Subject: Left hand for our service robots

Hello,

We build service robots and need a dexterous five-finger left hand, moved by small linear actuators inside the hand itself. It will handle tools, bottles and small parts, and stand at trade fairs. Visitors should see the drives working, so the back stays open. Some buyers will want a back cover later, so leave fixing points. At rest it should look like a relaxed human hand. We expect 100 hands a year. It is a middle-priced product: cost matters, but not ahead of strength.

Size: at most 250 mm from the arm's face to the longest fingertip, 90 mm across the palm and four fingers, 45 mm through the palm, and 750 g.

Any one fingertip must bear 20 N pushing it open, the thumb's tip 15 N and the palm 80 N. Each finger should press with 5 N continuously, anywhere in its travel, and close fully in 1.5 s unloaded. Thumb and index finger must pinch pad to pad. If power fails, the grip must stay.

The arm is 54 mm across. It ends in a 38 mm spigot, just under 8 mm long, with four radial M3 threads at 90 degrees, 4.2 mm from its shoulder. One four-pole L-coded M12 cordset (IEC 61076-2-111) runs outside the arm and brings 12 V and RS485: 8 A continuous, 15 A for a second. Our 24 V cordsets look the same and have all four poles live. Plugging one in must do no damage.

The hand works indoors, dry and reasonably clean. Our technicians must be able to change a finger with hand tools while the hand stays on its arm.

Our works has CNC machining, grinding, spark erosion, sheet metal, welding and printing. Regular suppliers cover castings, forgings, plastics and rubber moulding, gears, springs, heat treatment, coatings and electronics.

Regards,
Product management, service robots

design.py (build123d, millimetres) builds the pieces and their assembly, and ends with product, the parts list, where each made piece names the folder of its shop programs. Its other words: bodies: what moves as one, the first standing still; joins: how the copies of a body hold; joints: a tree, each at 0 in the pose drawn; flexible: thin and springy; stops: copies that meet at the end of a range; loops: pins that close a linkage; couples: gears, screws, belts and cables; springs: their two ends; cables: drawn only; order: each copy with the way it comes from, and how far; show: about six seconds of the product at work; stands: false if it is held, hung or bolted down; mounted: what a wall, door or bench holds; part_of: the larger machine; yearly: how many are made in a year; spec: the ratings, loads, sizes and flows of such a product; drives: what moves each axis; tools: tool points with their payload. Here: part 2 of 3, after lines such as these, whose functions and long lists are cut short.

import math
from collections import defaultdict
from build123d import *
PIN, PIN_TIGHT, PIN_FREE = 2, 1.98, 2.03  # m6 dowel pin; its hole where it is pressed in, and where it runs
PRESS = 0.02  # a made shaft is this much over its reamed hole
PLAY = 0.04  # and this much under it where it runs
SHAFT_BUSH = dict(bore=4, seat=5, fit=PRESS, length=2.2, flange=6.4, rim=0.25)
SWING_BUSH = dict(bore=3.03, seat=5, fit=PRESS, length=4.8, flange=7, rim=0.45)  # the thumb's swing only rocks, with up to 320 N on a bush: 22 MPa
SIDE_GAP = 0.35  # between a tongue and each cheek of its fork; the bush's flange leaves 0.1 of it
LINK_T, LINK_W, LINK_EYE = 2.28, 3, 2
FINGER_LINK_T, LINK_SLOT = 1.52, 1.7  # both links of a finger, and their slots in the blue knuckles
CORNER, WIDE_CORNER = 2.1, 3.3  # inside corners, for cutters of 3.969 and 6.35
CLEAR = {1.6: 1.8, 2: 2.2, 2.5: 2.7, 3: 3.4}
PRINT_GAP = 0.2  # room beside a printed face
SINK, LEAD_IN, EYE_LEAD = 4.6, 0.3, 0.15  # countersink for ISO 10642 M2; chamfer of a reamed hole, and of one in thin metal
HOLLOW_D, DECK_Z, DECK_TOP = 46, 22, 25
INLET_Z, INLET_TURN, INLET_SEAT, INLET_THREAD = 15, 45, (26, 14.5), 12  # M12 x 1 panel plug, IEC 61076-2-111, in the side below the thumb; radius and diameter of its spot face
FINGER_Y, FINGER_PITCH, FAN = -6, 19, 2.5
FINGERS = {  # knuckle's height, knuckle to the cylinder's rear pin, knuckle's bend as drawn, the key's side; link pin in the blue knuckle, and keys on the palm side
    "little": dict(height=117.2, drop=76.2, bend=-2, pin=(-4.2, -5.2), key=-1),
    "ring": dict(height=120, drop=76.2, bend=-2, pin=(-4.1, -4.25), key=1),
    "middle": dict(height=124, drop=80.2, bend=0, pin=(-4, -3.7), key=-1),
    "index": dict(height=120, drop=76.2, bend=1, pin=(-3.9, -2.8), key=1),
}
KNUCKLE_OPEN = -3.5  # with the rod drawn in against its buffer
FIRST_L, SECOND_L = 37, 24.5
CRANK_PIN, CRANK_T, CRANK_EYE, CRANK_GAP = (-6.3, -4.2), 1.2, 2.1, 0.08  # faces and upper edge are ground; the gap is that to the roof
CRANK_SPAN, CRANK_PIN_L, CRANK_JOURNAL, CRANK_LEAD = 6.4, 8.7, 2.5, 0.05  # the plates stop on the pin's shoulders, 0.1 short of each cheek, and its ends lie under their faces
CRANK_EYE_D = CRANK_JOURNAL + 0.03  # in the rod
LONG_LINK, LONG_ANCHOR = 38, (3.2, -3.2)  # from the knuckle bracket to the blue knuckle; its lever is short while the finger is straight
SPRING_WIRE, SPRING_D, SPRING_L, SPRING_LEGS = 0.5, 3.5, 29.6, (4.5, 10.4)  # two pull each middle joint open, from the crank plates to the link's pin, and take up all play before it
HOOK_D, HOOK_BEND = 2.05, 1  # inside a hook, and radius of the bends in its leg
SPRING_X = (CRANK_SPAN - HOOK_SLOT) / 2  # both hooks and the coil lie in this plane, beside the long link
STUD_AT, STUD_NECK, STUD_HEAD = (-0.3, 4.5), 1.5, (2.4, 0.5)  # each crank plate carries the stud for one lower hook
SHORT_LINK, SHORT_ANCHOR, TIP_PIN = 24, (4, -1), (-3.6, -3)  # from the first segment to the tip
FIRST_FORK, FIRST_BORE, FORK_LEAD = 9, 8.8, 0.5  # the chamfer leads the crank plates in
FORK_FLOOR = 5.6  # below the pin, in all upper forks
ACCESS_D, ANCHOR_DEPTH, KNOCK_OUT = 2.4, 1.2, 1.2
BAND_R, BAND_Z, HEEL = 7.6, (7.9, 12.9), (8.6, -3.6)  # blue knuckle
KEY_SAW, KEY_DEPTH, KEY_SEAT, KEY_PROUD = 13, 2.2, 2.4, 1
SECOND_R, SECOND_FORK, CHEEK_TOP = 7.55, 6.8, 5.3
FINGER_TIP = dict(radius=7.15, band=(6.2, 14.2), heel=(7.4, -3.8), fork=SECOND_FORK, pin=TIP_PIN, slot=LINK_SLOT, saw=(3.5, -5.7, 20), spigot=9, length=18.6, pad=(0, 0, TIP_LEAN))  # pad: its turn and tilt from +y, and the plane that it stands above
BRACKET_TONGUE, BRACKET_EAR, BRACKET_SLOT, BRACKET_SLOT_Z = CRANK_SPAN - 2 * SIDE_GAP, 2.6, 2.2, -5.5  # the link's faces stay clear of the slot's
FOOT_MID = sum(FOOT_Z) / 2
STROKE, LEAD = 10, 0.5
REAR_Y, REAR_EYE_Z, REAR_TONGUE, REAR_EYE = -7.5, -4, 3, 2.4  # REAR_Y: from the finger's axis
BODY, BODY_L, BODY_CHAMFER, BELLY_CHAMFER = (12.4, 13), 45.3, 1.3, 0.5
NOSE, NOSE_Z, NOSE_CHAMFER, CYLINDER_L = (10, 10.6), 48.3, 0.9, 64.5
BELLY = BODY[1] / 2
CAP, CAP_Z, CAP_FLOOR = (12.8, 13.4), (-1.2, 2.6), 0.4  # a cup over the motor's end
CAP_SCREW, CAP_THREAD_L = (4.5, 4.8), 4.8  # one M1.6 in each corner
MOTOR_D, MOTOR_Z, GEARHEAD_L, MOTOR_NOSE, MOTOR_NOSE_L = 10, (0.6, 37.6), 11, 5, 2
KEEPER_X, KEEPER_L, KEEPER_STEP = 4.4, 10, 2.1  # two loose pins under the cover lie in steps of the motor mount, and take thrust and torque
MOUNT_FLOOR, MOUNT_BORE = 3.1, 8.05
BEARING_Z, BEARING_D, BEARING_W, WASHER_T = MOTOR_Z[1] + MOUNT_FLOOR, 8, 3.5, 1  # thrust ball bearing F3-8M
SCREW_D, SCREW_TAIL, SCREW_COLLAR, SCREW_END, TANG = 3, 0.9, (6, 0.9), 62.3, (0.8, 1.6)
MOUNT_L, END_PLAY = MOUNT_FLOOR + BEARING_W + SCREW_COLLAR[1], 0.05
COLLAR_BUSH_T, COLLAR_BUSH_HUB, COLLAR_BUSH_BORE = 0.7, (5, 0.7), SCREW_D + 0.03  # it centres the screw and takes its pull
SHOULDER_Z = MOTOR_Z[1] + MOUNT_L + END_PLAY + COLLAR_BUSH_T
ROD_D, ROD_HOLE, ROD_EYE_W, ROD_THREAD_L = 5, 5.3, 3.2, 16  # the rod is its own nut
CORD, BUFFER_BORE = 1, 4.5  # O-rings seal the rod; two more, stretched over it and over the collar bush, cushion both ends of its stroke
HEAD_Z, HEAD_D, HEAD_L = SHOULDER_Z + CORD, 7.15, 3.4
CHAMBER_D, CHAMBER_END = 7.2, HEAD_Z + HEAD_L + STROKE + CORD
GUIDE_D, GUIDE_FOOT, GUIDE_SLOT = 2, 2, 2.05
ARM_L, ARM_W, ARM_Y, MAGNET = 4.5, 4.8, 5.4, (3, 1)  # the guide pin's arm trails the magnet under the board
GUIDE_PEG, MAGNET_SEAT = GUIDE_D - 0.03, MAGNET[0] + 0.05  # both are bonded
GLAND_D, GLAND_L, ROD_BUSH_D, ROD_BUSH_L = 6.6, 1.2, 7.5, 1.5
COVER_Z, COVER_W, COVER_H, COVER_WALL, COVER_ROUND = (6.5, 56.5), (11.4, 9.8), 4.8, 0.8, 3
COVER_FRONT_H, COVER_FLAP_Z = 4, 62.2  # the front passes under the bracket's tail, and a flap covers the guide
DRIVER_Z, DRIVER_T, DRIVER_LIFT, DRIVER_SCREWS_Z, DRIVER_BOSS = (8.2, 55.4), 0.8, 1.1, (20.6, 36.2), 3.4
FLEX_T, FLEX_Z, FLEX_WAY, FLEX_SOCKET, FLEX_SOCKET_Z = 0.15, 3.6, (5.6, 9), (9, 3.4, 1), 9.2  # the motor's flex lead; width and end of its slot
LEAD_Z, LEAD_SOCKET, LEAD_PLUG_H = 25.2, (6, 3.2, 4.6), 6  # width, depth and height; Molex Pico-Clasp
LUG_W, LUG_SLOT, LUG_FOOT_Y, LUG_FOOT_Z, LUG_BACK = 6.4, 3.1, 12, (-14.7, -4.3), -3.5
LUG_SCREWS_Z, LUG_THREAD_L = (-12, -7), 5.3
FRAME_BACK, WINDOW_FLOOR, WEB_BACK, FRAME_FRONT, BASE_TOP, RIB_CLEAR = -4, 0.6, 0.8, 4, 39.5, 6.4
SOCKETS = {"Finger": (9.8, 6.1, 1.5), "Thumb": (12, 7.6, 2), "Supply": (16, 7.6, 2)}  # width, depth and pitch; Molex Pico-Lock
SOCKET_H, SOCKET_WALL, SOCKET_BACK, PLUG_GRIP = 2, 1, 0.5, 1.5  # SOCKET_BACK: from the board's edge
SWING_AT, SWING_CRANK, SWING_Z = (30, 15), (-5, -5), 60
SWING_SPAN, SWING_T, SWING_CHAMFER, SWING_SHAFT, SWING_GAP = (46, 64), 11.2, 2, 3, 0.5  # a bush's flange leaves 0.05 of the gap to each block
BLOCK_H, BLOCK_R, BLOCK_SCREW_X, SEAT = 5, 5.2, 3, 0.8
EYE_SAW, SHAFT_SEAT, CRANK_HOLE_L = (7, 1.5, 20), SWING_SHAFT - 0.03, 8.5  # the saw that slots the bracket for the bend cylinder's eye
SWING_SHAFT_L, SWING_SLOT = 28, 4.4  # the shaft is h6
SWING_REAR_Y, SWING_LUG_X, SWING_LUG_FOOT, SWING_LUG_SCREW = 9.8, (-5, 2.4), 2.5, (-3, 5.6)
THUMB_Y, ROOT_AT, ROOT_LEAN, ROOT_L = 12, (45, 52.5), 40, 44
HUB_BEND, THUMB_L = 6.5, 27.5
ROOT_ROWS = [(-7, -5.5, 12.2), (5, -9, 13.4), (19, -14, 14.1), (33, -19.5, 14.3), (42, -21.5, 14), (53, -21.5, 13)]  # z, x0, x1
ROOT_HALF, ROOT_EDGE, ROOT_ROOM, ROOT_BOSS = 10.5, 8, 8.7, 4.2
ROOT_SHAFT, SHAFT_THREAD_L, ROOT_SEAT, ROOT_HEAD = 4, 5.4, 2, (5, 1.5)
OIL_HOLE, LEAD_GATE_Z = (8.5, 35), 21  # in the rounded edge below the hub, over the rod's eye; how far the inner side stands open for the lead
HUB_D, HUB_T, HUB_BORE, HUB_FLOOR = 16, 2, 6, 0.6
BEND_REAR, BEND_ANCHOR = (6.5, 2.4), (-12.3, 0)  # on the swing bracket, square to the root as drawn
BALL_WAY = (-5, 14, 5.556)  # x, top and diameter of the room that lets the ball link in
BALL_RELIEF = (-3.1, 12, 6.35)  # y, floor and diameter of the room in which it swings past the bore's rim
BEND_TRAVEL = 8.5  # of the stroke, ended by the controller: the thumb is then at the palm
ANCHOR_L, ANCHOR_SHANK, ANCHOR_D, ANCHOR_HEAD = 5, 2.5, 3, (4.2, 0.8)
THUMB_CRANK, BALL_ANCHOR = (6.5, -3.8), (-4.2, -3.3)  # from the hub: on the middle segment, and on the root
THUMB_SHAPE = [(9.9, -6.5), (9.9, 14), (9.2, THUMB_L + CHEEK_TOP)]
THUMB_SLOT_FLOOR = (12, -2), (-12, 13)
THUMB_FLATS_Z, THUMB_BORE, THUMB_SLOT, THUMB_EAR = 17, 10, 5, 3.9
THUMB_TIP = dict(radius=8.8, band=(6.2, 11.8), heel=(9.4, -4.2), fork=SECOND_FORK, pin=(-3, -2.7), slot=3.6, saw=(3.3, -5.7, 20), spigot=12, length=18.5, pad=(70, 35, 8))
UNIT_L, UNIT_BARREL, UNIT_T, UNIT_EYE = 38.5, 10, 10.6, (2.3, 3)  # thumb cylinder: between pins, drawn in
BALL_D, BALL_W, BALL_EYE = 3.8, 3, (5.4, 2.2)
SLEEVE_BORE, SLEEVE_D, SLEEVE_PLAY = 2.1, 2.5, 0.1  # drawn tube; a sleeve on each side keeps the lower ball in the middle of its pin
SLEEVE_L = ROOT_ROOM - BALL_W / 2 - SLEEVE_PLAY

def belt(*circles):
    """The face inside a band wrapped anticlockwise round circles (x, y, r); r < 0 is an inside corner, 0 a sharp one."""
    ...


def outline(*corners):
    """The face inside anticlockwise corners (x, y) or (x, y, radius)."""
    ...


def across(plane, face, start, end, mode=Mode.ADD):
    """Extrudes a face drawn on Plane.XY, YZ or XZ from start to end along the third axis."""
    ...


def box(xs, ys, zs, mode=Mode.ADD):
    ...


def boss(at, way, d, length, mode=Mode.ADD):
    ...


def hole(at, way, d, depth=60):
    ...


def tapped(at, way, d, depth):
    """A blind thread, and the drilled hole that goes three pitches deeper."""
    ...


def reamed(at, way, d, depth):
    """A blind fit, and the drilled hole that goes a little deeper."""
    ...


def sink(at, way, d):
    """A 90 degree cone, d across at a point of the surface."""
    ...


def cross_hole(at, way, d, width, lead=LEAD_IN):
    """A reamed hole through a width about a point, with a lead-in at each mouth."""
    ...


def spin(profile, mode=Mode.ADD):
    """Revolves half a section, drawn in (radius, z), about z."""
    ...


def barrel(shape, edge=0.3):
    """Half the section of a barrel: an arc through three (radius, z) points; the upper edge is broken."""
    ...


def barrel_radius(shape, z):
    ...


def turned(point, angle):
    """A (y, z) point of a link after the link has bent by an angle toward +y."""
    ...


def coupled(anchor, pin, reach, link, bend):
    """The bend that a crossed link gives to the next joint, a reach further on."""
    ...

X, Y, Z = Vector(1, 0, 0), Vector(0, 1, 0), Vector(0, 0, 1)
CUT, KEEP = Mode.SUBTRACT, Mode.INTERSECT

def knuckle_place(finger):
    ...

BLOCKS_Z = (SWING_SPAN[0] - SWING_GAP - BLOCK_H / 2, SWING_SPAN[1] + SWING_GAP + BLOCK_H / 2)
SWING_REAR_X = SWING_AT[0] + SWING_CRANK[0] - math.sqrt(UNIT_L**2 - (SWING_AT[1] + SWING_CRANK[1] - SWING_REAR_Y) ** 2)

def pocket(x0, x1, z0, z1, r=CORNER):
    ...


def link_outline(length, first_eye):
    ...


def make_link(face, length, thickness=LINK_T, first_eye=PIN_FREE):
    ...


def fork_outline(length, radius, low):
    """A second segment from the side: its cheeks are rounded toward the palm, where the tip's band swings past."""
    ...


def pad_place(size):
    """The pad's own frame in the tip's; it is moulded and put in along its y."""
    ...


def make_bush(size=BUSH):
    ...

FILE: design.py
def make_shaft_bush():
    return make_bush(SHAFT_BUSH)


def make_swing_bush():
    return make_bush(SWING_BUSH)


# ---------------------------------------------------------------- finger cylinder
def section(size, back, belly):
    w, d = size[0] / 2, size[1] / 2
    return outline((back - w, -d), (w - back, -d), (w, back - d), (w, d - belly), (w - belly, d), (belly - w, d), (-w, d - belly), (-w, back - d))


def housing_sections():
    """Body, nose under the board's cover, and nose."""
    deep = section((NOSE[0], BELLY + NOSE[1] / 2), NOSE_CHAMFER, BELLY_CHAMFER).translate((0, (BELLY - NOSE[1] / 2) / 2, 0))
    return section(BODY, BODY_CHAMFER, BELLY_CHAMFER), deep, section(NOSE, NOSE_CHAMFER, BELLY_CHAMFER)


GUIDE_Z = HEAD_Z + HEAD_L / 2
KEEPERS = [(side * KEEPER_X, MOTOR_Z[1] + KEEPER_STEP - PIN / 2) for side in (-1, 1)]
KEEPER_FLOOR = KEEPER_X - KEEPER_STEP / 2
CAP_SCREWS = [(across_ * CAP_SCREW[0], up * CAP_SCREW[1]) for across_ in (-1, 1) for up in (-1, 1)]


def guide_way(width):
    """All that the guide pin and its arm sweep, and as much more as the buffers give."""
    return belt((0, GUIDE_Z - ARM_L - 0.4, width / 2), (0, GUIDE_Z + STROKE + 0.4, width / 2))


def housing_slots():
    """Outline and floor of each: for the motor's flex lead, for the guide pin's arm, and for the pin."""
    width, end = FLEX_WAY
    return (pocket(-width / 2, width / 2, CAP_FLOOR, end, 1.3), 3), (guide_way(ARM_W + 0.2), NOSE[1] / 2), (guide_way(GUIDE_SLOT), 3)


def make_cylinder_housing():
    body, long_nose, nose = housing_sections()
    with BuildPart() as housing:
        across(Plane.XY, body, CAP_Z[1], BODY_L)
        loft([body.translate(Z * BODY_L), long_nose.translate(Z * NOSE_Z)], ruled=True)
        across(Plane.XY, long_nose, NOSE_Z, COVER_Z[1])
        across(Plane.XY, nose, COVER_Z[1], CYLINDER_L)
        for z in DRIVER_SCREWS_Z:
            boss((0, BELLY, z), Y, DRIVER_BOSS, DRIVER_LIFT)
            hole((0, 0, z), Y, 1.6)
        hole((0, 0, 0), Z, MOTOR_D, SHOULDER_Z)
        sink((0, 0, CAP_Z[1]), Z, MOTOR_D + 2 * LEAD_IN)
        hole((0, 0, 0), Z, CHAMBER_D, CHAMBER_END)
        hole((0, 0, 0), Z, ROD_HOLE, CYLINDER_L)
        hole((0, 0, CYLINDER_L), -Z, GLAND_D, ROD_BUSH_L + GLAND_L)
        hole((0, 0, CYLINDER_L), -Z, ROD_BUSH_D, ROD_BUSH_L)
        for slot, floor in housing_slots():
            across(Plane.XZ, slot, floor, 10, CUT)
        for x, z in KEEPERS:
            reamed((x, BELLY, z), -Y, PIN_FREE, KEEPER_L + 0.3)
        for x, y in CAP_SCREWS:
            tapped((x, y, CAP_Z[1]), Z, 1.6, CAP_THREAD_L)
    return housing.part


def cap_tongue():
    return belt((-4.5, CAP_Z[0], 0), (0, REAR_EYE_Z, REAR_EYE), (4.5, CAP_Z[0], 0))


def make_rear_cap():
    with BuildPart() as cap:
        across(Plane.XY, section(CAP, BODY_CHAMFER, BELLY_CHAMFER), *CAP_Z)
        across(Plane.YZ, cap_tongue(), -REAR_TONGUE / 2, REAR_TONGUE / 2)
        spin(outline((0, CAP_FLOOR), (MOTOR_D / 2, CAP_FLOOR), (MOTOR_D / 2, CAP_Z[1] - 0.2), (MOTOR_D / 2 + 0.2, CAP_Z[1]), (0, CAP_Z[1])), CUT)
        hole((10, 0, REAR_EYE_Z), -X, PIN_FREE)
        for x, y in CAP_SCREWS:
            hole((x, y, CAP_Z[0]), Z, CLEAR[1.6])
    return cap.part


def mount_profile():
    r = MOTOR_D / 2 - PLAY / 2
    return outline((MOTOR_NOSE / 2, 0), (r - 0.2, 0), (r, 0.2), (r, MOUNT_L - 0.2), (r - 0.2, MOUNT_L), (MOUNT_BORE / 2, MOUNT_L), (MOUNT_BORE / 2, MOUNT_FLOOR), (MOTOR_NOSE / 2, MOUNT_FLOOR))


def make_motor_mount():  # it is locked on the gearhead's nose with its steps square to the flex lead
    with BuildPart() as mount:
        spin(mount_profile())
        for side in (-1, 1):
            box(sorted((side * KEEPER_FLOOR, side * 6)), (-6, 6), (0, KEEPER_STEP), CUT)
    return mount.part


def screw_profile():
    r, (collar, t), end = SCREW_D / 2, SCREW_COLLAR, SCREW_END - BEARING_Z
    return outline((0, -SCREW_TAIL), (r - 0.3, -SCREW_TAIL), (r, 0.3 - SCREW_TAIL), (r, BEARING_W), (collar / 2, BEARING_W), (collar / 2, BEARING_W + t), (r, BEARING_W + t), (r, end - 0.3), (r - 0.3, end), (0, end))


def make_lead_screw():  # hardened, in PTFE grease; no tool cuts a trapezoidal nut this small, so its flanks are those of M3
    with BuildPart() as screw:
        spin(screw_profile())
        box((-TANG[0] / 2, TANG[0] / 2), (-5, 5), (-SCREW_TAIL, TANG[1] - SCREW_TAIL), CUT)
    return screw.part


def collar_bush_profile():
    bore, r, (hub, high) = COLLAR_BUSH_BORE / 2, MOTOR_D / 2 - PLAY / 2, COLLAR_BUSH_HUB
    return outline((bore, -COLLAR_BUSH_T), (r, -COLLAR_BUSH_T), (r, -0.2), (r - 0.2, 0), (hub / 2, 0), (hub / 2, high - 0.2), (hub / 2 - 0.2, high), (bore, high))


def make_collar_bush():
    with BuildPart() as bush:
        spin(collar_bush_profile())
    return bush.part


def guide_arm():
    return belt((0, 0, ARM_W / 2), (0, -ARM_L, ARM_W / 2))


def make_guide_pin():
    with BuildPart() as pin:
        across(Plane.XZ, guide_arm(), ARM_Y, ARM_Y + MAGNET[1])
        boss((0, GUIDE_FOOT, 0), Y, GUIDE_PEG, ARM_Y - GUIDE_FOOT)
        hole((0, ARM_Y, -ARM_L), Y, MAGNET_SEAT)
    return pin.part


def crank_span(size, bend):
    y, z = turned(CRANK_PIN, bend)
    return math.hypot(y - REAR_Y, z + size["drop"])


ROD_L, LONG_ROD_L = (round(REAR_EYE_Z + crank_span(FINGERS[finger], KNUCKLE_OPEN) - HEAD_Z, 2) for finger in ("index", "middle"))  # to the eye


def rod_profile(length):
    """A head that slides in the chamber, the rod, and a round end."""
    r, head = (ROD_D - PLAY) / 2, HEAD_D / 2
    return belt(*[(x, z, 0) for x, z in ((0, 0), (head - 0.2, 0), (head, 0.2), (head, HEAD_L - 0.2), (head - 0.2, HEAD_L), (r, HEAD_L))], (0.5, length + 0.5, r - 0.5), (0, length + r, 0))


def make_rod(length=ROD_L):
    with BuildPart() as rod:
        spin(rod_profile(length))
        tapped((0, 0, 0), Z, SCREW_D, ROD_THREAD_L)
        hole((0, GUIDE_FOOT, HEAD_L / 2), Y, GUIDE_D)
        for side in (-1, 1):
            box(sorted((side * ROD_EYE_W / 2, side * 5)), (-5, 5), (length - ROD_D / 2, length + 5), CUT)
        cross_hole((0, 0, length), X, CRANK_EYE_D, ROD_EYE_W, EYE_LEAD)
    return rod.part


def make_long_rod():
    return make_rod(LONG_ROD_L)


def rod_bush_profile():
    r = (ROD_BUSH_D - PLAY) / 2
    return outline((ROD_D / 2, 0), (r - 0.15, 0), (r, 0.3), (r, ROD_BUSH_L), (ROD_D / 2, ROD_BUSH_L))


def make_rod_bush():
    with BuildPart() as bush:
        spin(rod_bush_profile())
    return bush.part


def cover_outline(inset, z0, z1):
    wide, slim = (w / 2 - inset for w in COVER_W)
    return outline((-wide, z0, 0.6), (wide, z0, 0.6), (wide, BODY_L), (slim, NOSE_Z), (slim, z1, 0.6), (-slim, z1, 0.6), (-slim, NOSE_Z), (-wide, BODY_L))


def cover_side(inset):
    (z0, z1), top, front = COVER_Z, BELLY + COVER_H - inset, BELLY + COVER_FRONT_H - inset
    return outline((0, z0 + inset), (top, z0 + inset, COVER_ROUND - inset), (top, NOSE_Z), (front, NOSE_Z + 2.5), (front, z1 - inset, COVER_WALL - inset), (0, z1 - inset))


DRIVER_TOP = BELLY + DRIVER_LIFT + DRIVER_T
COVER_SEAT = DRIVER_TOP + 1.3  # the screws end 0.7 short of the motor


def make_driver_cover():
    (z0, z1), top, wall, guide = COVER_Z, BELLY + COVER_H, COVER_WALL, ARM_W / 2 + PRINT_GAP
    with BuildPart() as room:
        across(Plane.XZ, cover_outline(wall, z0 + wall, z1 - wall), BELLY, top - wall)
        across(Plane.YZ, cover_side(wall), -10, 10, KEEP)
        for z in DRIVER_SCREWS_Z:
            hole((0, DRIVER_TOP, z), Y, DRIVER_BOSS)
            hole((0, COVER_SEAT - wall, z), Y, 3.3 + 2 * wall)
    with BuildPart() as cover:
        across(Plane.XZ, cover_outline(0, z0, z1), BELLY, top)
        across(Plane.YZ, cover_side(0), -10, 10, KEEP)
        box((-FLEX_WAY[0] / 2 - wall, FLEX_WAY[0] / 2 + wall), (BELLY, BELLY + wall), (CAP_Z[1] + PRINT_GAP, z0 + wall))  # over the flex lead
        box((-guide - wall, guide + wall), (BELLY, BELLY + wall), (z1 - wall, COVER_FLAP_Z))
        box((-guide - wall, guide + wall), (NOSE[1] / 2, BELLY), (z1 + PRINT_GAP, COVER_FLAP_Z))
        across(Plane.XZ, guide_way(2 * guide), 0, BELLY + 0.1, CUT)
        add(room.part, mode=CUT)
        for z in DRIVER_SCREWS_Z:
            hole((0, BELLY, z), Y, CLEAR[1.6] + PRINT_GAP)
            hole((0, COVER_SEAT, z), Y, 3.3)
        wide, deep = (size / 2 + PRINT_GAP for size in LEAD_SOCKET[:2])
        box((-wide, wide), (DRIVER_TOP, top), (LEAD_Z - deep, LEAD_Z + deep), CUT)
    return cover.part


def driver_outline():
    return cover_outline(COVER_WALL + 0.3, *DRIVER_Z)


def make_driver_board():
    with BuildPart() as board:
        with BuildSketch():
            add(driver_outline())
            with Locations(*[(0, z) for z in DRIVER_SCREWS_Z]):
                Circle(CLEAR[1.6] / 2, mode=CUT)
        extrude(amount=DRIVER_T)
    return board.part


def lug_outline():
    z0, z1 = LUG_FOOT_Z
    return belt((LUG_BACK, -4, 0), (4.5, z0, 0), (LUG_FOOT_Y, z0, 0), (LUG_FOOT_Y, z1, 0), (6.5, z1 + WIDE_CORNER, -WIDE_CORNER), (0, 0, 2.5), (LUG_BACK + 1, 1.5, 1))


def make_rear_lug():
    with BuildPart() as lug:
        across(Plane.YZ, lug_outline(), -LUG_W / 2, LUG_W / 2)
        box((-LUG_SLOT / 2, LUG_SLOT / 2), (-10, 10), (-REAR_EYE - 0.5, 10), CUT)
        cross_hole((0, 0, 0), X, PIN_TIGHT, LUG_W)
        for z in LUG_SCREWS_Z:
            tapped((0, LUG_FOOT_Y, z), -Y, 2.5, LUG_THREAD_L)
    return lug.part


# ---------------------------------------------------------------- thumb
ROOT_PLACE = Pos(ROOT_AT[0], THUMB_Y, ROOT_AT[1]) * Rot(0, ROOT_LEAN, 0)
THUMB_PLACE = ROOT_PLACE * Pos(0, 0, ROOT_L) * Rot(0, -HUB_BEND, 0)
SWING_PLACE = Pos(*SWING_AT, 0)
SWING_MID = THUMB_Y - SWING_AT[1]


def on_bracket(x, z):
    """The swing bracket's (x, z) of a point given in the root's plane as drawn."""
    at = (ROOT_PLACE * Pos(x, 0, z)).position
    return at.X - SWING_AT[0], at.Z


def crank_from(x, z):
    return (THUMB_PLACE * Pos(THUMB_CRANK[0], 0, THUMB_CRANK[1])).position - (ROOT_PLACE * Pos(x, 0, z)).position


THUMB_LINK = crank_from(*BEND_ANCHOR).length
SWING_BACK, SWING_SLOT_END = SWING_CRANK[0] - UNIT_EYE[0], SWING_CRANK[0] + UNIT_EYE[0] + SIDE_GAP


def swing_outline():
    low, high = SWING_SPAN
    return belt((SWING_BACK, low, 0), (on_bracket(0, 0)[0], low + 3, 3), (*on_bracket(*BEND_REAR), 2.4), (on_bracket(*BEND_ANCHOR)[0] - 2, high - 3.5, 3.5), (SWING_BACK, high, 0))

def make_swing_bracket():
    y0, y1 = SWING_MID - SWING_T / 2, SWING_MID + SWING_T / 2
    (rx, rz), (px, pz), (ax, az) = on_bracket(*BEND_REAR), on_bracket(0, 0), on_bracket(*BEND_ANCHOR)
    with BuildPart() as bracket:
        across(Plane.XZ, swing_outline(), y0, y1)
        chamfer(bracket.edges().filter_by(Axis.Z).group_by(Axis.X)[0].sort_by(Axis.Y)[0], SWING_CHAMFER)
        box((SWING_BACK, SWING_SLOT_END), (y0, y1), (SWING_Z - SWING_SLOT / 2, SWING_Z + SWING_SLOT / 2), CUT)
        hole((rx + EYE_SAW[0], SWING_MID - LUG_SLOT / 2, rz + EYE_SAW[1]), Y, EYE_SAW[2], LUG_SLOT)
        cross_hole((px, SWING_MID, pz), Y, SHAFT_BUSH["seat"], SWING_T)
        hole((rx, y0, rz), Y, PIN_TIGHT)
        hole((ax, y0, az), Y, ANCHOR_SHANK)
        hole((0, 0, SWING_SPAN[0]), Z, SHAFT_SEAT)
        reamed((*SWING_CRANK, SWING_SPAN[1]), -Z, PIN_TIGHT, CRANK_HOLE_L)
        hole((*SWING_CRANK, SWING_SPAN[0]), Z, KNOCK_OUT)
    return bracket.part


def block_outline():
    foot = FRAME_FRONT - SEAT - SWING_AT[1]
    return belt((-BLOCK_R, foot, 0), (BLOCK_R, foot, 0), (0, 0, BLOCK_R))


def make_bearing_block():
    with BuildPart() as block:
        across(Plane.XY, block_outline(), -BLOCK_H / 2, BLOCK_H / 2)
        hole((0, 0, BLOCK_H / 2), -Z, SWING_BUSH["seat"])
        sink((0, 0, BLOCK_H / 2), -Z, SWING_BUSH["seat"] + 2 * LEAD_IN)
        for side in (-1, 1):
            tapped((side * BLOCK_SCREW_X, FRAME_FRONT - SEAT - SWING_AT[1], 0), Y, 2, 4.5)
    return block.part


def make_swing_lug():
    foot, reach = FRAME_FRONT - SEAT - SWING_REAR_Y, SWING_LUG_SCREW[1] + 2.3
    with BuildPart() as lug:
        box(SWING_LUG_X, (foot, foot + SWING_LUG_FOOT), (-reach, reach))
        box(SWING_LUG_X, (foot, 2.4), (-LUG_W / 2, LUG_W / 2))
        box((-10, 10), (-2.9, 10), (-LUG_SLOT / 2, LUG_SLOT / 2), CUT)
        hole((0, 0, 10), -Z, PIN_TIGHT)
        for side in (-1, 1):
            hole((SWING_LUG_SCREW[0], foot, side * SWING_LUG_SCREW[1]), Y, CLEAR[2])
    return lug.part


def root_outline():
    return belt((0, 0, 6), (12, -1, 3), (16, ROOT_L - 4, 0), (10, ROOT_L - 1, 3), (0, ROOT_L, HUB_D / 2), (-13, ROOT_L - 1.5, 7), (-24, ROOT_L - 5, 0), (-24, 15, 0))


def root_rooms():
    """Depth from the parting and outline of each pocket: for the cylinder's barrel, for its motor, and for link and middle segment."""
    mouth = [(14, ROOT_L + 12), (-26, ROOT_L + 12), (-26, ROOT_L + 5.6), (-15, ROOT_L - 3.2, 3)]
    return [
        (3.3, outline((5, -12), (11.4, -12), (12.2, 6, 10), (12.5, ROOT_L + 12), (5, ROOT_L + 12))),
        (SWING_T / 2 + SIDE_GAP, outline((-20, -12), (10.8, -12), (11.4, 8, 10), (11.6, ROOT_L + 12), *mouth[1:], (-15, 31, 3), (-10.5, LEAD_GATE_Z, 0.8), (-20, LEAD_GATE_Z))),
        (ROOT_ROOM, outline((-20, -12), (7, -12), (9.2, 8, 10), (10.2, 30, 10), (10.2, ROOT_L + 12), *mouth[1:], (-14, 31, 3), (-9, 21, 3), (-9, 15, 0.5), (-20, 15))),
    ]


def root_body():
    return Solid.make_loft([outline((x0, -2), (x1, -2), (x1, ROOT_HALF, ROOT_EDGE), (x0, ROOT_HALF, ROOT_EDGE)).outer_wire().translate(Z * z) for z, x0, x1 in ROOT_ROWS])


def make_root_half(side):
    """The half on the back (-1) or the palm side (+1); the parting lies on y = 0."""
    inner = SWING_T / 2 + SIDE_GAP
    with BuildPart() as half:
        add(root_body())
        across(Plane.XZ, root_outline(), 0, ROOT_HALF + 1, KEEP)
        for depth, room in root_rooms():
            across(Plane.XZ, room, 0, depth, CUT)
        boss((0, inner, 0), Y, 2 * ROOT_BOSS, ROOT_ROOM - inner)
        hole((0, inner, 0), Y, ROOT_SHAFT, ROOT_SEAT)
        hole((0, 0, 0), Y, CLEAR[2.5])
        hole((0, ROOT_HALF - ROOT_HEAD[1], 0), Y, ROOT_HEAD[0])
        hole((0, 0, ROOT_L), Y, ROOT_SHAFT)
        hole((OIL_HOLE[0], ROOT_ROOM - 1, OIL_HOLE[1]), Y, ACCESS_D)
        hole((BALL_ANCHOR[0], 0, ROOT_L + BALL_ANCHOR[1]), Y, PIN_FREE)
        if side < 0:
            mirror(about=Plane.XZ, mode=Mode.REPLACE)
    return half.part


def make_root_back():
    return make_root_half(-1)


def make_root_front():
    return make_root_half(1)


def hub_profile():
    r = HUB_D / 2
    return outline((CLEAR[2.5] / 2, 0), (r, 0), (r, HUB_T - 0.5, 1), (HUB_BORE / 2, HUB_T), (HUB_BORE / 2, HUB_FLOOR), (CLEAR[2.5] / 2, HUB_FLOOR))


def make_hub_cap():
    with BuildPart() as cap:
        spin(hub_profile())
        hole((math.hypot(*BALL_ANCHOR), 0, 0), Z, PIN_TIGHT)
    return cap.part


HUB_SHAFT_L = 2 * ROOT_HALF - 0.1
ROOT_SHAFT_L = SWING_T + 2 * (SIDE_GAP + ROOT_SEAT)


def shaft_profile(length):
    r, half = (ROOT_SHAFT - PLAY) / 2, length / 2
    return outline((0, -half), (r - 0.2, -half), (r, 0.3 - half), (r, half - 0.3), (r - 0.2, half), (0, half))


def make_pivot_shaft(length):
    with BuildPart() as shaft:
        spin(shaft_profile(length))
        for side in (-1, 1):
            tapped(Z * side * length / 2, Z * -side, 2.5, SHAFT_THREAD_L)
    return shaft.part


def make_hub_shaft():
    return make_pivot_shaft(HUB_SHAFT_L)


def make_root_shaft():
    return make_pivot_shaft(ROOT_SHAFT_L)


def make_thumb_link():
    return make_link(link_outline(THUMB_LINK, ANCHOR_D), THUMB_LINK, first_eye=ANCHOR_D)


def anchor_profile():
    r, journal, (head, t), seat = (ANCHOR_SHANK + PRESS) / 2, (ANCHOR_D - PLAY) / 2, ANCHOR_HEAD, LINK_T + SIDE_GAP + 0.1
    return outline((0, -seat - ANCHOR_L), (r - 0.15, -seat - ANCHOR_L), (r, 0.3 - seat - ANCHOR_L), (r, -seat), (journal, -seat), (journal, 0), (head / 2, 0), (head / 2, t - 0.2), (head / 2 - 0.2, t), (0, t))


def make_anchor_pin():
    with BuildPart() as pin:
        spin(anchor_profile())
    return pin.part


def make_ball_sleeve():
    return make_ring(SLEEVE_BORE, SLEEVE_D, SLEEVE_L)


def thumb_outline():
    """The middle segment's ears round the hub, with the crank on the outer side."""
    return belt((0, 0, THUMB_EAR), (*THUMB_CRANK, 2.4), (11, 3, 0), (11, 40, 0), (-11, 40, 0), (-11, 7.5, 0), (-5.65, 2.3, -CORNER))


def thumb_flat(side):
    flat = ROOT_ROOM - SIDE_GAP
    corners = [(flat, -10), (12, -10), (12, THUMB_FLATS_Z + 5), (flat, THUMB_FLATS_Z - 0.5, 5)]
    return outline(*[(side * c[0], *c[1:]) for c in corners][::side])


def thumb_step():
    return belt((-6, -10, 0), (14, -10, 0), (14, 1.5, 0), (5.5, -1.8, CORNER), (0, 0, 0.5 - THUMB_EAR), (-6, 0.5 - THUMB_EAR, 0))


def make_thumb_segment():
    floor, fork = THUMB_L - FORK_FLOOR, THUMB_TIP["fork"]
    with BuildPart() as segment:
        spin(barrel(THUMB_SHAPE))
        hole((0, 0, floor + 0.3), -Z, THUMB_BORE)
        hole((BALL_WAY[0], 0, BALL_WAY[1]), -Z, BALL_WAY[2])
        hole((0, *BALL_RELIEF[:2]), Z, BALL_RELIEF[2])
        across(Plane.YZ, fork_outline(THUMB_L, THUMB_SHAPE[0][0], -10), -12, 12, KEEP)
        across(Plane.XZ, thumb_outline(), -12, 12, KEEP)
        for side in (-1, 1):
            across(Plane.YZ, thumb_flat(side), -12, 12, CUT)
        across(Plane.XZ, thumb_step(), SWING_T / 2, 12, CUT)  # the crossed link lies here
        across(Plane.XZ, outline((-12, -10), (12, -10), *THUMB_SLOT_FLOOR), -THUMB_SLOT / 2, THUMB_SLOT / 2, CUT)
        box((-fork / 2, fork / 2), (-12, 12), (floor, 40), CUT)
        cross_hole((0, 0, THUMB_L), X, PIN_TIGHT, 2 * barrel_radius(THUMB_SHAPE, THUMB_L))
        cross_hole((0, 0, 0), Y, SHAFT_BUSH["seat"], 2 * (ROOT_ROOM - SIDE_GAP))
        hole((THUMB_CRANK[0], 12, THUMB_CRANK[1]), -Y, PIN_TIGHT)
    return segment.part


# ---------------------------------------------------------------- bought parts
def make_pin(length, d=PIN, lead=0.35):
    """A dowel pin in the form of ISO 8734; the end that goes in first lies on z = 0."""
    with BuildPart() as pin:
        with Locations((0, 0, lead)):
            Cylinder(d / 2, length - lead, align=(Align.CENTER, Align.CENTER, Align.MIN))
        fillet(pin.edges().sort_by(Axis.Z)[-1], 0.08 * d)
        Cone(d / 2 - lead * math.tan(math.radians(15)), d / 2, lead, align=(Align.CENTER, Align.CENTER, Align.MIN))
    return pin.part


def make_screw(d, length, head, height, key, kind="cap"):
    """ISO 4762 cap, ISO 7380 button and ISO 10642 countersunk screws."""
    r, h = d / 2, head / 2
    crown = {"cap": [(r, 0), (h, 0), (h, height - 0.1 * d), (h - 0.1 * d, height), (0, height)], "button": [(r, 0), (h, 0), (h, 0.15 * height), (0.8 * h, 0.65 * height), (0.4 * h, height), (0, height)], "sunk": [(r, r - h), (h, 0), (0, 0)]}[kind]
    with BuildPart() as screw:
        spin(outline((0, -length), (r - 0.12 * d, -length), (r, 0.12 * d - length), *crown))
        with BuildSketch(Plane.XY.offset(crown[-1][1])):
            RegularPolygon(key / 2, 6, major_radius=False)
        extrude(amount=-0.55 * height, mode=CUT)
    return screw.part


def make_ring(bore, outside, length):
    with BuildPart() as ring:
        spin(outline((bore / 2, 0), (outside / 2, 0), (outside / 2, length), (bore / 2, length)))
    return ring.part


def make_thrust_seat():
    """A thrust bearing's housing washer with its cage of balls."""
    r, bore, top = BEARING_D / 2, SCREW_D / 2 + 0.1, BEARING_W - WASHER_T
    with BuildPart() as seat:
        spin(outline((bore, 0), (r, 0), (r, WASHER_T), (r - 0.5, WASHER_T), (r - 0.5, top), (bore, top)))
    return seat.part


def make_o_ring(bore):  # the rod's seal is squeezed by 18 %, and keeps grease in and dust out; the cylinder is not watertight
    with BuildPart() as ring:
        Torus((bore + CORD) / 2, CORD / 2)
    return ring.part


def make_return_spring():
    r, hook, (low, high) = (SPRING_D - SPRING_WIRE) / 2, (HOOK_D + SPRING_WIRE) / 2, SPRING_LEGS
    drop, share = math.sqrt(hook * (hook + 2 * HOOK_BEND)), hook / (hook + HOOK_BEND)
    with BuildPart() as spring:
        spin(outline((r - SPRING_WIRE / 2, low), (SPRING_D / 2, low), (SPRING_D / 2, SPRING_L - high), (r - SPRING_WIRE / 2, SPRING_L - high)))
        for start, pin, out in ((low + 0.3, 0, -1), (SPRING_L - high - 0.3, SPRING_L, 1)):
            with BuildLine() as wire:
                spoke = Line((0, r, start), (0, HOOK_BEND, start))
                bend = TangentArc(spoke @ 1, (0, 0, start + out * HOOK_BEND), tangent=spoke % 1)
                leg = Line(bend @ 1, (0, 0, pin - out * drop))
                neck = TangentArc(leg @ 1, (0, -share * HOOK_BEND, pin - out * share * drop), tangent=leg % 1)
                ThreePointArc(neck @ 1, (0, 0, pin + out * hook), (0, hook, pin))
            with BuildSketch(Plane(spoke @ 0, z_dir=spoke % 0)):
                Circle(SPRING_WIRE / 2 - 0.01)
            sweep(path=wire.line)
    return spring.part


def make_gearmotor():
    r, length, seam = MOTOR_D / 2 - 0.02, MOTOR_Z[1] - MOTOR_Z[0], -GEARHEAD_L
    with BuildPart() as motor:
        spin(outline((0, -length), (r - 0.3, -length), (r, 0.3 - length), (r, seam - 0.2), (r - 0.2, seam), (r, seam + 0.2), (r, 0), (MOTOR_NOSE / 2, 0), (MOTOR_NOSE / 2, MOTOR_NOSE_L), (1.02, MOTOR_NOSE_L), (1.02, -4), (0, -4)))
    return motor.part


def make_gearmotor_shaft():
    """Its tang ends in a wedge, which finds the screw's slot as the motor is turned slowly."""
    root, half = MOUNT_FLOOR - SCREW_TAIL - 0.1, TANG[0] / 2 - 0.02
    tip = root + TANG[1] - 0.1
    with BuildPart() as shaft:
        boss((0, 0, -3.95), Z, 2, 3.95 + tip)
        across(Plane.XZ, outline((-2, -4), (2, -4), (2, root), (half, root), (half, tip - 0.4), (0.1, tip), (-0.1, tip), (-half, tip - 0.4), (-half, root), (-2, root)), -2, 2, KEEP)
    return shaft.part


def make_thumb_cylinder(eye_plane, pin_way):
    """The motor lies at -x, and its gears turn the nut at the front."""
    (eye, width), front = UNIT_EYE, UNIT_L - 4
    with BuildPart() as unit:
        boss((0, 0, 5), Z, UNIT_BARREL, front - 5)
        across(Plane.XY, pocket(-1.5 * UNIT_BARREL, -0.3 * UNIT_BARREL, -UNIT_T / 2, UNIT_T / 2, 3), 11, front)
        across(Plane.XY, pocket(-UNIT_BARREL, 0, -4, 4, 1), 11, front)
        across(eye_plane, belt((0, 0, eye), (3, 5, 0), (-3, 5, 0)), -width / 2, width / 2)
        hole(pin_way * -5, pin_way, PIN_FREE)
        hole((0, 0, 11.5), Z, 4.04)
    return unit.part


def make_thumb_cylinder_rod():
    eye, width = UNIT_EYE
    with BuildPart() as rod:
        boss((0, 0, 12), Z, 4, UNIT_L - 15)
        across(Plane.XZ, belt((0, UNIT_L, eye), (-1.3, UNIT_L - 3, 0), (1.3, UNIT_L - 3, 0)), -width / 2, width / 2)
        hole((0, -5, UNIT_L), Y, PIN_FREE)
    return rod.part


def make_ball():
    with BuildPart() as ball:
        Sphere(BALL_D / 2)
        box((-5, 5), (-5, 5), (-BALL_W / 2, BALL_W / 2), KEEP)
        hole((0, 0, -5), Z, PIN)
    return ball.part


def make_ball_link(length):
    """Two eyes at right angles on one stem; the lower eye's axis is y."""
    (eye, t), stem = BALL_EYE, 2.4
    with BuildPart() as link:
        across(Plane.XZ, belt((0, 0, eye / 2), (1, 7, 0), (-1, 7, 0)), -t / 2, t / 2)
        across(Plane.YZ, belt((0, length, eye / 2), (-1, length - 7, 0), (1, length - 7, 0)), -t / 2, t / 2)
        boss((0, 0, 6.5), Z, stem, length - 13)
        with Locations((0, 0, 0), (0, 0, length)):
            Sphere(BALL_D / 2 + 0.02, mode=CUT)
    return link.part


INLET_CUPS, INLET_DEPTH = 2.6, 6.5  # radius of its four solder cups, and their end


def make_inlet():
    wall = INLET_SEAT[0] - HOLLOW_D / 2 + 0.8
    with BuildPart() as inlet:
        spin(outline((0, -2.5), (4.2, -2.5), (4.2, -12), (5.7, -12), (6, -11.7), (6, -2.5), (7, -2.5), (7, 0), (6, 0), (6, wall), (0, wall)))
        for side in (-1, 1):
            box(sorted((side * 6.5, side * 8)), (-8, 8), (-3, 0), CUT)
        for start, length, d in ((-2.5, -8, 1.5), (wall, INLET_DEPTH - wall, 3)):
            with BuildSketch(Plane.XY.offset(start)), PolarLocations(INLET_CUPS, 4, 45):
                Circle(d / 2)
            extrude(amount=length)
    return inlet.part


def make_flex_socket():
    """Its mouth lies on y = 0."""
    width, depth, height = FLEX_SOCKET
    with BuildPart() as socket:
        box((-width / 2, width / 2), (0, depth), (0, height))
        box((0.7 - width / 2, width / 2 - 0.7), (0, depth - 1.5), (height / 2 - FLEX_T, height / 2 + FLEX_T), CUT)
    return socket.part


def make_lead_socket():
    """A top-entry socket; a rib keys the plug."""
    width, depth, height = LEAD_SOCKET
    with BuildPart() as socket:
        box((-width / 2, width / 2), (-depth / 2, depth / 2), (0, height))
        box((0.5 - width / 2, width / 2 - 0.5), (0.5 - depth / 2, depth / 2 - 0.5), (1, height), CUT)
        box((1, 1.6), (depth / 2 - 0.9, depth / 2), (0, height))
    return socket.part


def make_lead_plug():
    width, depth, height = LEAD_SOCKET
    with BuildPart() as plug:
        box((0.5 - width / 2, width / 2 - 0.5 + PRESS), (0.5 - depth / 2, depth / 2 - 0.5), (1, LEAD_PLUG_H))
        box((1, 1.6), (depth / 2 - 0.9, depth / 2), (0, height), CUT)
    return plug.part


def make_socket(kind):
    """A side-entry socket; its mouth lies on y = 0, and a rib keys the plug."""
    width, depth, _ = SOCKETS[kind]
    with BuildPart() as socket:
        box((-width / 2, width / 2), (0, depth), (0, SOCKET_H))
        box((SOCKET_WALL - width / 2, width / 2 - SOCKET_WALL), (0, depth - 1.5), (0.3, SOCKET_H - 0.3), CUT)
        box((1, 1.6), (0, depth), (0, 0.6))
    return socket.part


def make_plug(kind):
    width, depth, _ = SOCKETS[kind]
    with BuildPart() as plug:
        box((SOCKET_WALL - width / 2, width / 2 - SOCKET_WALL + PRESS), (-PLUG_GRIP, depth - 1.5), (0.3, SOCKET_H - 0.3))
        box((-width / 2, width / 2), (-PLUG_GRIP, 0), (0.1, SOCKET_H))
        box((1, 1.6), (0, depth), (0, 0.6), CUT)
    return plug.part


# ---------------------------------------------------------------- where everything goes, and in what order
PLACES, BODIES = defaultdict(list), defaultdict(list, palm=[])
ORDER, JOINS, JOINTS, LOOPS, COUPLES, STOPS, SPRINGS, DRIVES, CABLES, TOOLS = ([] for _ in range(10))
FLAT = Location(Plane.YZ)  # stands a flat piece across x


def facing(at, way, x_dir=None):
    return Location(Plane(at, x_dir=x_dir, z_dir=way))


def point(place, *at):
    return list((place * Pos(*at)).position)


def heading(place, way):
    return list((place * Pos(way)).position - place.position)


class Group:
    """Pieces that are put together aside, placed from one frame."""

    def __init__(self, name, body, frame=Location()):
        self.name, self.body, self.frame, self.steps = name, body, frame, []

    def copy(self, piece, at=Location(), body=None, **joins):
        PLACES[piece].append(self.frame * at)
        name = f"{piece}-{len(PLACES[piece])}"
        BODIES[body or self.body].append(name)
        JOINS.extend([name, other, how] for how, others in joins.items() for other in others)
        return name

    def step(self, copies, way=None, travel=20):
        self.steps.append({"put": copies, **({"from": heading(self.frame, way), "travel": travel} if way else {})})

    def put(self, piece, at=Location(), way=None, travel=20, body=None, **joins):
        name = self.copy(piece, at, body, **joins)
        self.step([name], way, travel)
        return name

    def pin(self, length, at, way, body, *tight_in):
        return self.put(f"Pin 2x{length}", facing(Vector(at) - way * length / 2, way), way, length + 12, body, press=tight_in)

    def screw(self, piece, at, way, **joins):
        return self.put(piece, facing(at, way), way, **joins)

    def bushes(self, piece, seat, at, way, width):
        for side in (way, -way):
            self.put(piece, facing(Vector(at) + side * width / 2, side), side, 6, **{"glue" if piece == "Bush" else "press": [seat]})

    def take(self, group, way=None, travel=40):
        ORDER.append({"group": group.name, "steps": group.steps})
        self.step([f"@{group.name}"], way, travel)

    def thread_in(self, group, frame, *moves):
        """A group whose link has to be led through a bore."""
        self.take(group)
        self.steps[-1]["path"] = [heading(frame, Vector(move)) for move in moves]


def joint(name, kind, on, moves, place, axis, **more):
    JOINTS.append({"name": name, "type": kind, "on": on, "moves": moves, "at": point(place), "axis": heading(place, axis), **more})


def loop(one, other, place, axis, **more):
    LOOPS.append({"between": [one, other], "at": point(place), "axis": heading(place, axis), **more})


def toward(start, end, normal):
    """The place of a flat link from one pin to the next."""
    return facing(start.position, heading(start, normal), end.position - start.position)


def on_driver(z):
    return facing((0, DRIVER_TOP, z), Y, -X)


def fit_cylinder(finger, frame, span):
    """One finger cylinder; its pins stand a span apart."""
    case, screw, rod = (f"{finger} {part}" for part in ("cylinder", "screw", "rod"))
    piece, length = ("Long rod", LONG_ROD_L) if finger == "middle" else ("Rod", ROD_L)
    out = REAR_EYE_Z + span - length - HEAD_Z

    spindle = Group(f"{finger} spindle", case, frame)
    lead_screw = spindle.put("Lead screw", Pos(0, 0, BEARING_Z), body=screw)
    spindle.step([spindle.copy("Screw bearing inner", Pos(0, 0, BEARING_Z + BEARING_W - WASHER_T), screw), spindle.copy("Screw bearing outer", Pos(0, 0, BEARING_Z))], -Z)
    collar = spindle.put("Collar bush", Pos(0, 0, SHOULDER_Z), Z)
    rear_buffer = spindle.put("Buffer ring", Pos(0, 0, SHOULDER_Z + CORD / 2), Z, press=[collar])
    ram = spindle.put(piece, Pos(0, 0, HEAD_Z + out), Z, body=rod)
    front_buffer = spindle.put("Buffer ring", Pos(0, 0, HEAD_Z + out + HEAD_L + CORD / 2), Z, body=rod, press=[ram])

    drive = Group(f"{finger} motor", case, frame)
    motor = [drive.copy("Gearmotor", Pos(0, 0, MOTOR_Z[1])), drive.copy("Gearmotor shaft", Pos(0, 0, MOTOR_Z[1]), screw)]
    drive.step(motor)
    drive.put("Motor mount", Pos(0, 0, MOTOR_Z[1]), Z, glue=motor[:1])

    driver = Group(f"{finger} driver", case, frame)
    board = driver.put("Driver board", facing((0, BELLY + DRIVER_LIFT, 0), Y, -X))
    driver.put("Flex socket", on_driver(FLEX_SOCKET_Z), Y, solder=[board])
    socket = driver.put("Lead socket", on_driver(LEAD_Z), Y, solder=[board])

    unit = Group(case, case, frame)
    housing = unit.put("Cylinder housing")
    unit.take(spindle, -Z, 80)
    guide = unit.put("Guide pin", Pos(0, 0, GUIDE_Z + out), Y, body=rod, glue=[ram])
    unit.put("Magnet", facing((0, ARM_Y, GUIDE_Z - ARM_L + out), Y), Y, body=rod, glue=[guide])
    unit.take(drive, -Z, 50)
    for x, z in KEEPERS:
        unit.pin(KEEPER_L, (x, BELLY - KEEPER_L / 2 - 0.1, z), Y, case)
    unit.put("Rear cap", way=-Z)
    for x, y in CAP_SCREWS:
        unit.screw("Screw M1.6x8", (x, y, CAP_Z[0]), -Z)
    unit.put("Rod seal", Pos(0, 0, CYLINDER_L - ROD_BUSH_L - GLAND_L / 2), Z)
    unit.put("Rod bush", Pos(0, 0, CYLINDER_L - ROD_BUSH_L), Z, glue=[housing])
    unit.take(driver, Y)
    unit.put("Driver cover", way=Y)
    for z in DRIVER_SCREWS_Z:
        unit.screw("Screw M1.6x4", (0, COVER_SEAT, z), Y)

    rear = frame * Pos(0, 0, REAR_EYE_Z)
    joint(f"{finger} rock", "hinge", "palm", case, rear, X)
    joint(finger, "slide", case, rod, frame * Pos(0, 0, HEAD_Z), Z, range=[-out, STROKE - out])
    joint(screw, "hinge", case, screw, frame * Pos(0, 0, SHOULDER_Z), Z)
    COUPLES.append({"follows": screw, "drive": finger, "ratio": -360 / LEAD, "between": [lead_screw, ram]})
    STOPS.extend([{"joint": finger, "at": -out, "between": [ram, rear_buffer]}, {"joint": finger, "at": STROKE - out, "between": [front_buffer, housing]}])
    # 1.6 mN m through 36:1 at 80 % is 46 N mm; the greased screw takes 40 N mm for 150 N and 60 for 225. It runs at 1250 rpm unloaded.
    DRIVES.append({"joint": finger, "by": motor, "rated": 150, "peak": 225, "speed": 10.4})
    return unit, socket

def fit_finger(finger):
    size, knuckle = FINGERS[finger], knuckle_place(finger)
    first, second, tip, long_link, short_link = (f"{finger} {part}" for part in ("first", "second", "tip", "long link", "short link"))
    middle_bend = coupled(LONG_ANCHOR, size["pin"], FIRST_L, LONG_LINK, size["bend"])
    end_bend = coupled(SHORT_ANCHOR, TIP_PIN, SECOND_L, SHORT_LINK, middle_bend)
    at_first = knuckle * Rot(-size["bend"], 0, 0)
    at_second = at_first * Pos(0, 0, FIRST_L) * Rot(-middle_bend, 0, 0)
    at_tip = at_second * Pos(0, 0, SECOND_L) * Rot(-end_bend, 0, 0)
    long_ends = knuckle * Pos(0, *LONG_ANCHOR), at_second * Pos(0, *size["pin"])
    short_ends = at_first * Pos(0, SHORT_ANCHOR[0], FIRST_L + SHORT_ANCHOR[1]), at_tip * Pos(0, *TIP_PIN)
    crank, rear = at_first * Pos(0, *CRANK_PIN), knuckle * Pos(0, REAR_Y, -size["drop"])

    end = Group(tip, tip, at_tip)
    band = end.put("Tip knuckle")
    end.bushes("Bush", band, (0, 0, 0), X, SECOND_FORK - 2 * SIDE_GAP)
    end.put("Short link", at_tip.inverse() * toward(*short_ends, X) * Pos(0, 0, -FINGER_LINK_T / 2), -Z, body=short_link)
    end.pin(6, (0, *TIP_PIN), X, tip, band)
    cap = end.put("Fingertip", Pos(0, 0, FINGER_TIP["band"][1]), Z, glue=[band])
    end.put("Finger pad", Pos(0, 0, FINGER_TIP["band"][1]), Y, glue=[cap])

    mid = Group(second, second, at_second)
    band = mid.put(f"{finger.capitalize()} knuckle")
    mid.bushes("Bush", band, (0, 0, 0), X, FIRST_FORK - 2 * SIDE_GAP)
    mid.put("Long link", at_second.inverse() * toward(*long_ends, X) * Pos(0, 0, -FINGER_LINK_T / 2), -Z, body=long_link)
    for x in (-SPRING_X, SPRING_X):
        low, high = (at_first * Pos(x, *STUD_AT)).position, (long_ends[1] * Pos(x, 0, 0)).position
        along = (high - low).normalized()
        spring = mid.put("Return spring", at_second.inverse() * facing(high - along * SPRING_L, along, heading(knuckle, X)), -Z, body=first)
        SPRINGS.append({"copy": spring, "from": [first, list(low)], "to": [second, list(high)]})
    mid.pin(8, (0, *size["pin"]), X, second, band)
    side = size["key"]
    sleeve = mid.put("Back-keyed segment" if side < 0 else "Palm-keyed segment", way=Z, glue=[band])
    mid.put("Key" if side < 0 else "Sunk key", facing((-side * LINK_T / 2, side * (BAND_R - KEY_DEPTH), BAND_Z[1]), X * side, Y * side), Y * side, glue=[band, sleeve])
    mid.thread_in(end, at_second, (0, -2.5, 7), (0, 0, 25))
    mid.pin(14, (0, 0, SECOND_L), X, second, sleeve)

    digit = Group(f"{finger} finger", first, at_first)
    segment = digit.put("First segment")
    digit.thread_in(mid, at_first, (0, -2.4, 8), (0, 0, 40))
    digit.pin(16, (0, 0, FIRST_L), X, first, segment)
    digit.pin(12, (0.45, SHORT_ANCHOR[0], FIRST_L + SHORT_ANCHOR[1]), X, first, segment)

    base = Group(f"{finger} bracket", "palm", knuckle)
    bracket = base.put("Knuckle bracket")
    base.bushes("Bush", bracket, (0, 0, 0), X, BRACKET_TONGUE)
    base.pin(6, (0, FRAME_FRONT - FINGER_Y - 3.2, FOOT_MID), Y, "palm", bracket)

    span = crank_span(size, size["bend"])
    at_cylinder = facing(rear.position, crank.position - rear.position, heading(knuckle, X)) * Pos(0, 0, -REAR_EYE_Z)
    module = Group(f"{finger} module", "palm", knuckle)
    unit, socket = fit_cylinder(finger, at_cylinder, span)
    module.take(unit)
    bent = Rot(-size["bend"], 0, 0)
    crank_pin, plates = module.put("Crank pin", bent * facing((0, *CRANK_PIN), X), X, body=first), []
    for side, way in (("left", -X), ("right", X)):
        cheek = Group(f"{finger} {side} crank", first, at_first)
        plates.append(cheek.put("Crank plate", Pos(way * (CRANK_SPAN + CRANK_T) / 2 - X * CRANK_T / 2) * FLAT, press=[crank_pin]))
        cheek.put("Spring stud", facing(way * CRANK_SPAN / 2 + (0, *STUD_AT), -way), -way, press=plates[-1:])
        module.take(cheek, way, 20)
    module.take(base, Y)
    module.take(digit, Z)  # the springs' lower hooks are pulled over the studs through the fork's open back
    module.pin(14, (0, 0, 0), X, first, segment, *plates)  # the roof carries the plates' torque; with the springs unhooked and this pin and the link's pressed out, the finger lifts off
    module.pin(6, (0, *LONG_ANCHOR), X, "palm", bracket)
    lug = module.put("Rear lug", Pos(0, REAR_Y, -size["drop"]), -Z)
    module.pin(6, (0, REAR_Y, -size["drop"]), X, "palm", lug)

    joint(f"{finger} knuckle", "hinge", "palm", first, knuckle, -X)
    joint(f"{finger} middle joint", "hinge", first, second, at_second, -X)
    joint(f"{finger} end joint", "hinge", second, tip, at_tip, -X)
    joint(long_link, "hinge", "palm", long_link, long_ends[0], X)
    joint(short_link, "hinge", first, short_link, short_ends[0], X)
    loop(f"{finger} rod", first, crank, X)
    loop(long_link, second, long_ends[1], X)
    loop(short_link, tip, short_ends[1], X)
    TOOLS.append({"on": f"Fingertip-{len(PLACES['Fingertip'])}", "at": point(at_tip, 0, FINGER_TIP["radius"], FINGER_TIP["band"][1] + 8), "payload_kg": 0.4})
    return module, at_cylinder, socket


def fit_thumb_cylinder(group, name, piece, on, rear, rod_pin, x_dir, pin_way, way, **limits):
    frame = facing(rear, rod_pin - rear, x_dir)
    out, local = (rod_pin - rear).length - UNIT_L, group.frame.inverse() * frame
    pair = [group.copy(piece, local, f"{name} cylinder"), group.copy(f"{piece} rod", local * Pos(0, 0, out) * Rot(0, 0, 90 * (pin_way == X)), f"{name} rod")]
    group.step(pair, way, 30)
    joint(f"{name} rock", "hinge", on, f"{name} cylinder", frame, pin_way)
    joint(name, "slide", f"{name} cylinder", f"{name} rod", frame * Pos(0, 0, UNIT_L / 2), Z, **limits)
    DRIVES.append({"joint": name, "by": pair, "rated": 150, "peak": 225, "speed": 12})
    return frame


THUMB_END_PLACE = THUMB_PLACE * Pos(0, 0, THUMB_L)
THUMB_GRIP = THUMB_END_PLACE * Rot(0, 0, THUMB_TIP["pad"][0])  # +y out of the pad
BALL_ENDS = ROOT_PLACE * Pos(BALL_ANCHOR[0], 0, ROOT_L + BALL_ANCHOR[1]), THUMB_END_PLACE * Pos(0, *THUMB_TIP["pin"])
BALL_LINK = (BALL_ENDS[1].position - BALL_ENDS[0].position).length


def fit_thumb():
    swing, root, middle, tip, link, ball_link = (f"thumb {part}" for part in ("bracket", "root", "middle", "tip", "link", "ball link"))
    crank, anchor, rear = THUMB_PLACE * Pos(THUMB_CRANK[0], 0, THUMB_CRANK[1]), *(ROOT_PLACE * Pos(x, 0, z) for x, z in (BEND_ANCHOR, BEND_REAR))
    low, high = (end.position for end in BALL_ENDS)

    end = Group(tip, tip, THUMB_END_PLACE)
    band = end.put("Thumb knuckle")
    end.bushes("Bush", band, (0, 0, 0), X, THUMB_TIP["fork"] - 2 * SIDE_GAP)
    local = THUMB_END_PLACE.inverse()
    balls = [end.copy("Link ball", local * facing(low, Y), root), end.copy("Link ball", facing((0, *THUMB_TIP["pin"]), X))]
    end.step([end.copy("Ball link", local * facing(low, high - low, Y.cross(high - low)), ball_link), *balls], -Z)
    end.pin(6, (0, *THUMB_TIP["pin"]), X, tip, band, balls[1])  # the ball is only a push fit on its pin
    cap = end.put("Thumb tip", Pos(0, 0, THUMB_TIP["band"][1]), Z, glue=[band])
    end.put("Thumb pad", Pos(0, 0, THUMB_TIP["band"][1]) * pad_place(THUMB_TIP), Vector(heading(pad_place(THUMB_TIP), Y)), glue=[cap])

    pivot = Group(swing, swing, SWING_PLACE)
    bracket = pivot.put("Swing bracket")
    (x, z), mid = on_bracket(0, 0), sum(SWING_SPAN) / 2
    pivot.bushes("Shaft bush", bracket, (x, SWING_MID, z), Y, SWING_T)
    pivot.put("Swing shaft", Pos(0, 0, mid - SWING_SHAFT_L / 2), Z, 30, press=[bracket])

    digit = Group("thumb", middle, ROOT_PLACE)
    local, hub = ROOT_PLACE.inverse(), Vector(0, 0, ROOT_L)
    segment = digit.put("Thumb segment", local * THUMB_PLACE)
    digit.bushes("Shaft bush", segment, hub, Y, 2 * (ROOT_ROOM - SIDE_GAP))
    digit.thread_in(end, THUMB_PLACE, (0, 0, 10.5), (2.6, 0, 1), (1.7, 0, 11), (0, 0, 20))
    digit.pin(16, (local * THUMB_END_PLACE).position, Vector(heading(local * THUMB_PLACE, X)), middle, segment)
    at_bend = fit_thumb_cylinder(digit, "thumb bend", "Bend cylinder", swing, rear.position, crank.position, Y.cross(crank.position - rear.position), Y, -Z, range=[0, BEND_TRAVEL])
    digit.pin(16, (local * crank).position + Y * 0.3, Y, middle, segment)
    digit.take(pivot, -Z)
    digit.pin(10, (local * rear).position, Y, swing, bracket)
    link_y = SWING_T / 2 + SIDE_GAP
    digit.put("Thumb link", local * toward(anchor, crank, Y) * Pos(0, 0, link_y), Y, body=link)
    digit.put("Anchor pin", local * anchor * facing(Y * (link_y + LINK_T + 0.1), Y), Y, body=swing, press=[bracket])
    digit.body = root
    root_shaft = digit.put("Root shaft", facing((0, 0, 0), Y), Y, 30)
    hub_shaft = digit.put("Hub shaft", facing(hub, Y), Y, 30)
    caps, to_anchor = [], Vector(BALL_ANCHOR[0], 0, BALL_ANCHOR[1])
    for way in (-Y, Y):  # a slave pin carries the sleeves until the long pin pushes it out
        digit.put("Ball sleeve", facing(hub + to_anchor + way * BALL_W / 2, way), way)
    for half, way in (("Root back", -Y), ("Root front", Y)):
        digit.put(half, way=way)
        digit.screw("Button screw M2.5x5", way * (ROOT_HALF - ROOT_HEAD[1]), way, glue=[root_shaft])
    for way in (-Y, Y):
        caps.append(digit.put("Hub cap", facing(hub + way * ROOT_HALF, way, to_anchor), way))
        digit.screw("Button screw M2.5x5", hub + way * (ROOT_HALF + HUB_FLOOR), way, glue=[hub_shaft])
    digit.pin(24, hub + to_anchor, -Y, root, *caps)

    module = Group("thumb module", "palm")
    module.take(digit)
    swing_rear, swing_crank = Vector(SWING_REAR_X, SWING_REAR_Y, SWING_Z), SWING_PLACE * Pos(*SWING_CRANK, SWING_Z)
    at_swing = fit_thumb_cylinder(module, "thumb swing", "Swing cylinder", "palm", swing_rear, swing_crank.position, Z, X, -X, range=[0, STROKE])
    module.pin(8, swing_crank.position, Z, swing, bracket)
    lug = module.put("Swing lug", Pos(swing_rear), -X)
    module.pin(6, swing_rear, Z, "palm", lug)
    for z, way, turn in zip(BLOCKS_Z, (-Z, Z), (0, 180)):
        mount = Group(f"thumb bearing {z:.0f}", "palm", SWING_PLACE * Pos(0, 0, z) * Rot(0, turn, 0))
        block = mount.put("Bearing block")
        mount.put("Swing bush", Pos(0, 0, BLOCK_H / 2), Z, press=[block])
        module.take(mount, way)

    joint("thumb swing axis", "hinge", "palm", swing, SWING_PLACE * Pos(0, 0, mid), Z)
    joint("thumb root joint", "hinge", swing, root, ROOT_PLACE, -Y)
    joint("thumb hub", "hinge", root, middle, THUMB_PLACE, -Y)
    joint("thumb end joint", "hinge", middle, tip, THUMB_END_PLACE, -X)
    joint(link, "hinge", swing, link, anchor * Pos(0, link_y + LINK_T / 2, 0), Y)
    joint(ball_link, "ball", root, ball_link, facing(low, high - low), Z)
    loop("thumb swing rod", swing, swing_crank, Z)
    loop("thumb bend rod", middle, crank, Y)
    loop(link, middle, crank * Pos(0, link_y + LINK_T / 2, 0), Y)
    loop(ball_link, tip, BALL_ENDS[1], X, type="ball")
    TOOLS.append({"on": "Thumb tip-1", "at": point(THUMB_GRIP, 0, THUMB_TIP["radius"], THUMB_TIP["band"][1] + 8), "payload_kg": 1})
    return module, at_swing, at_bend
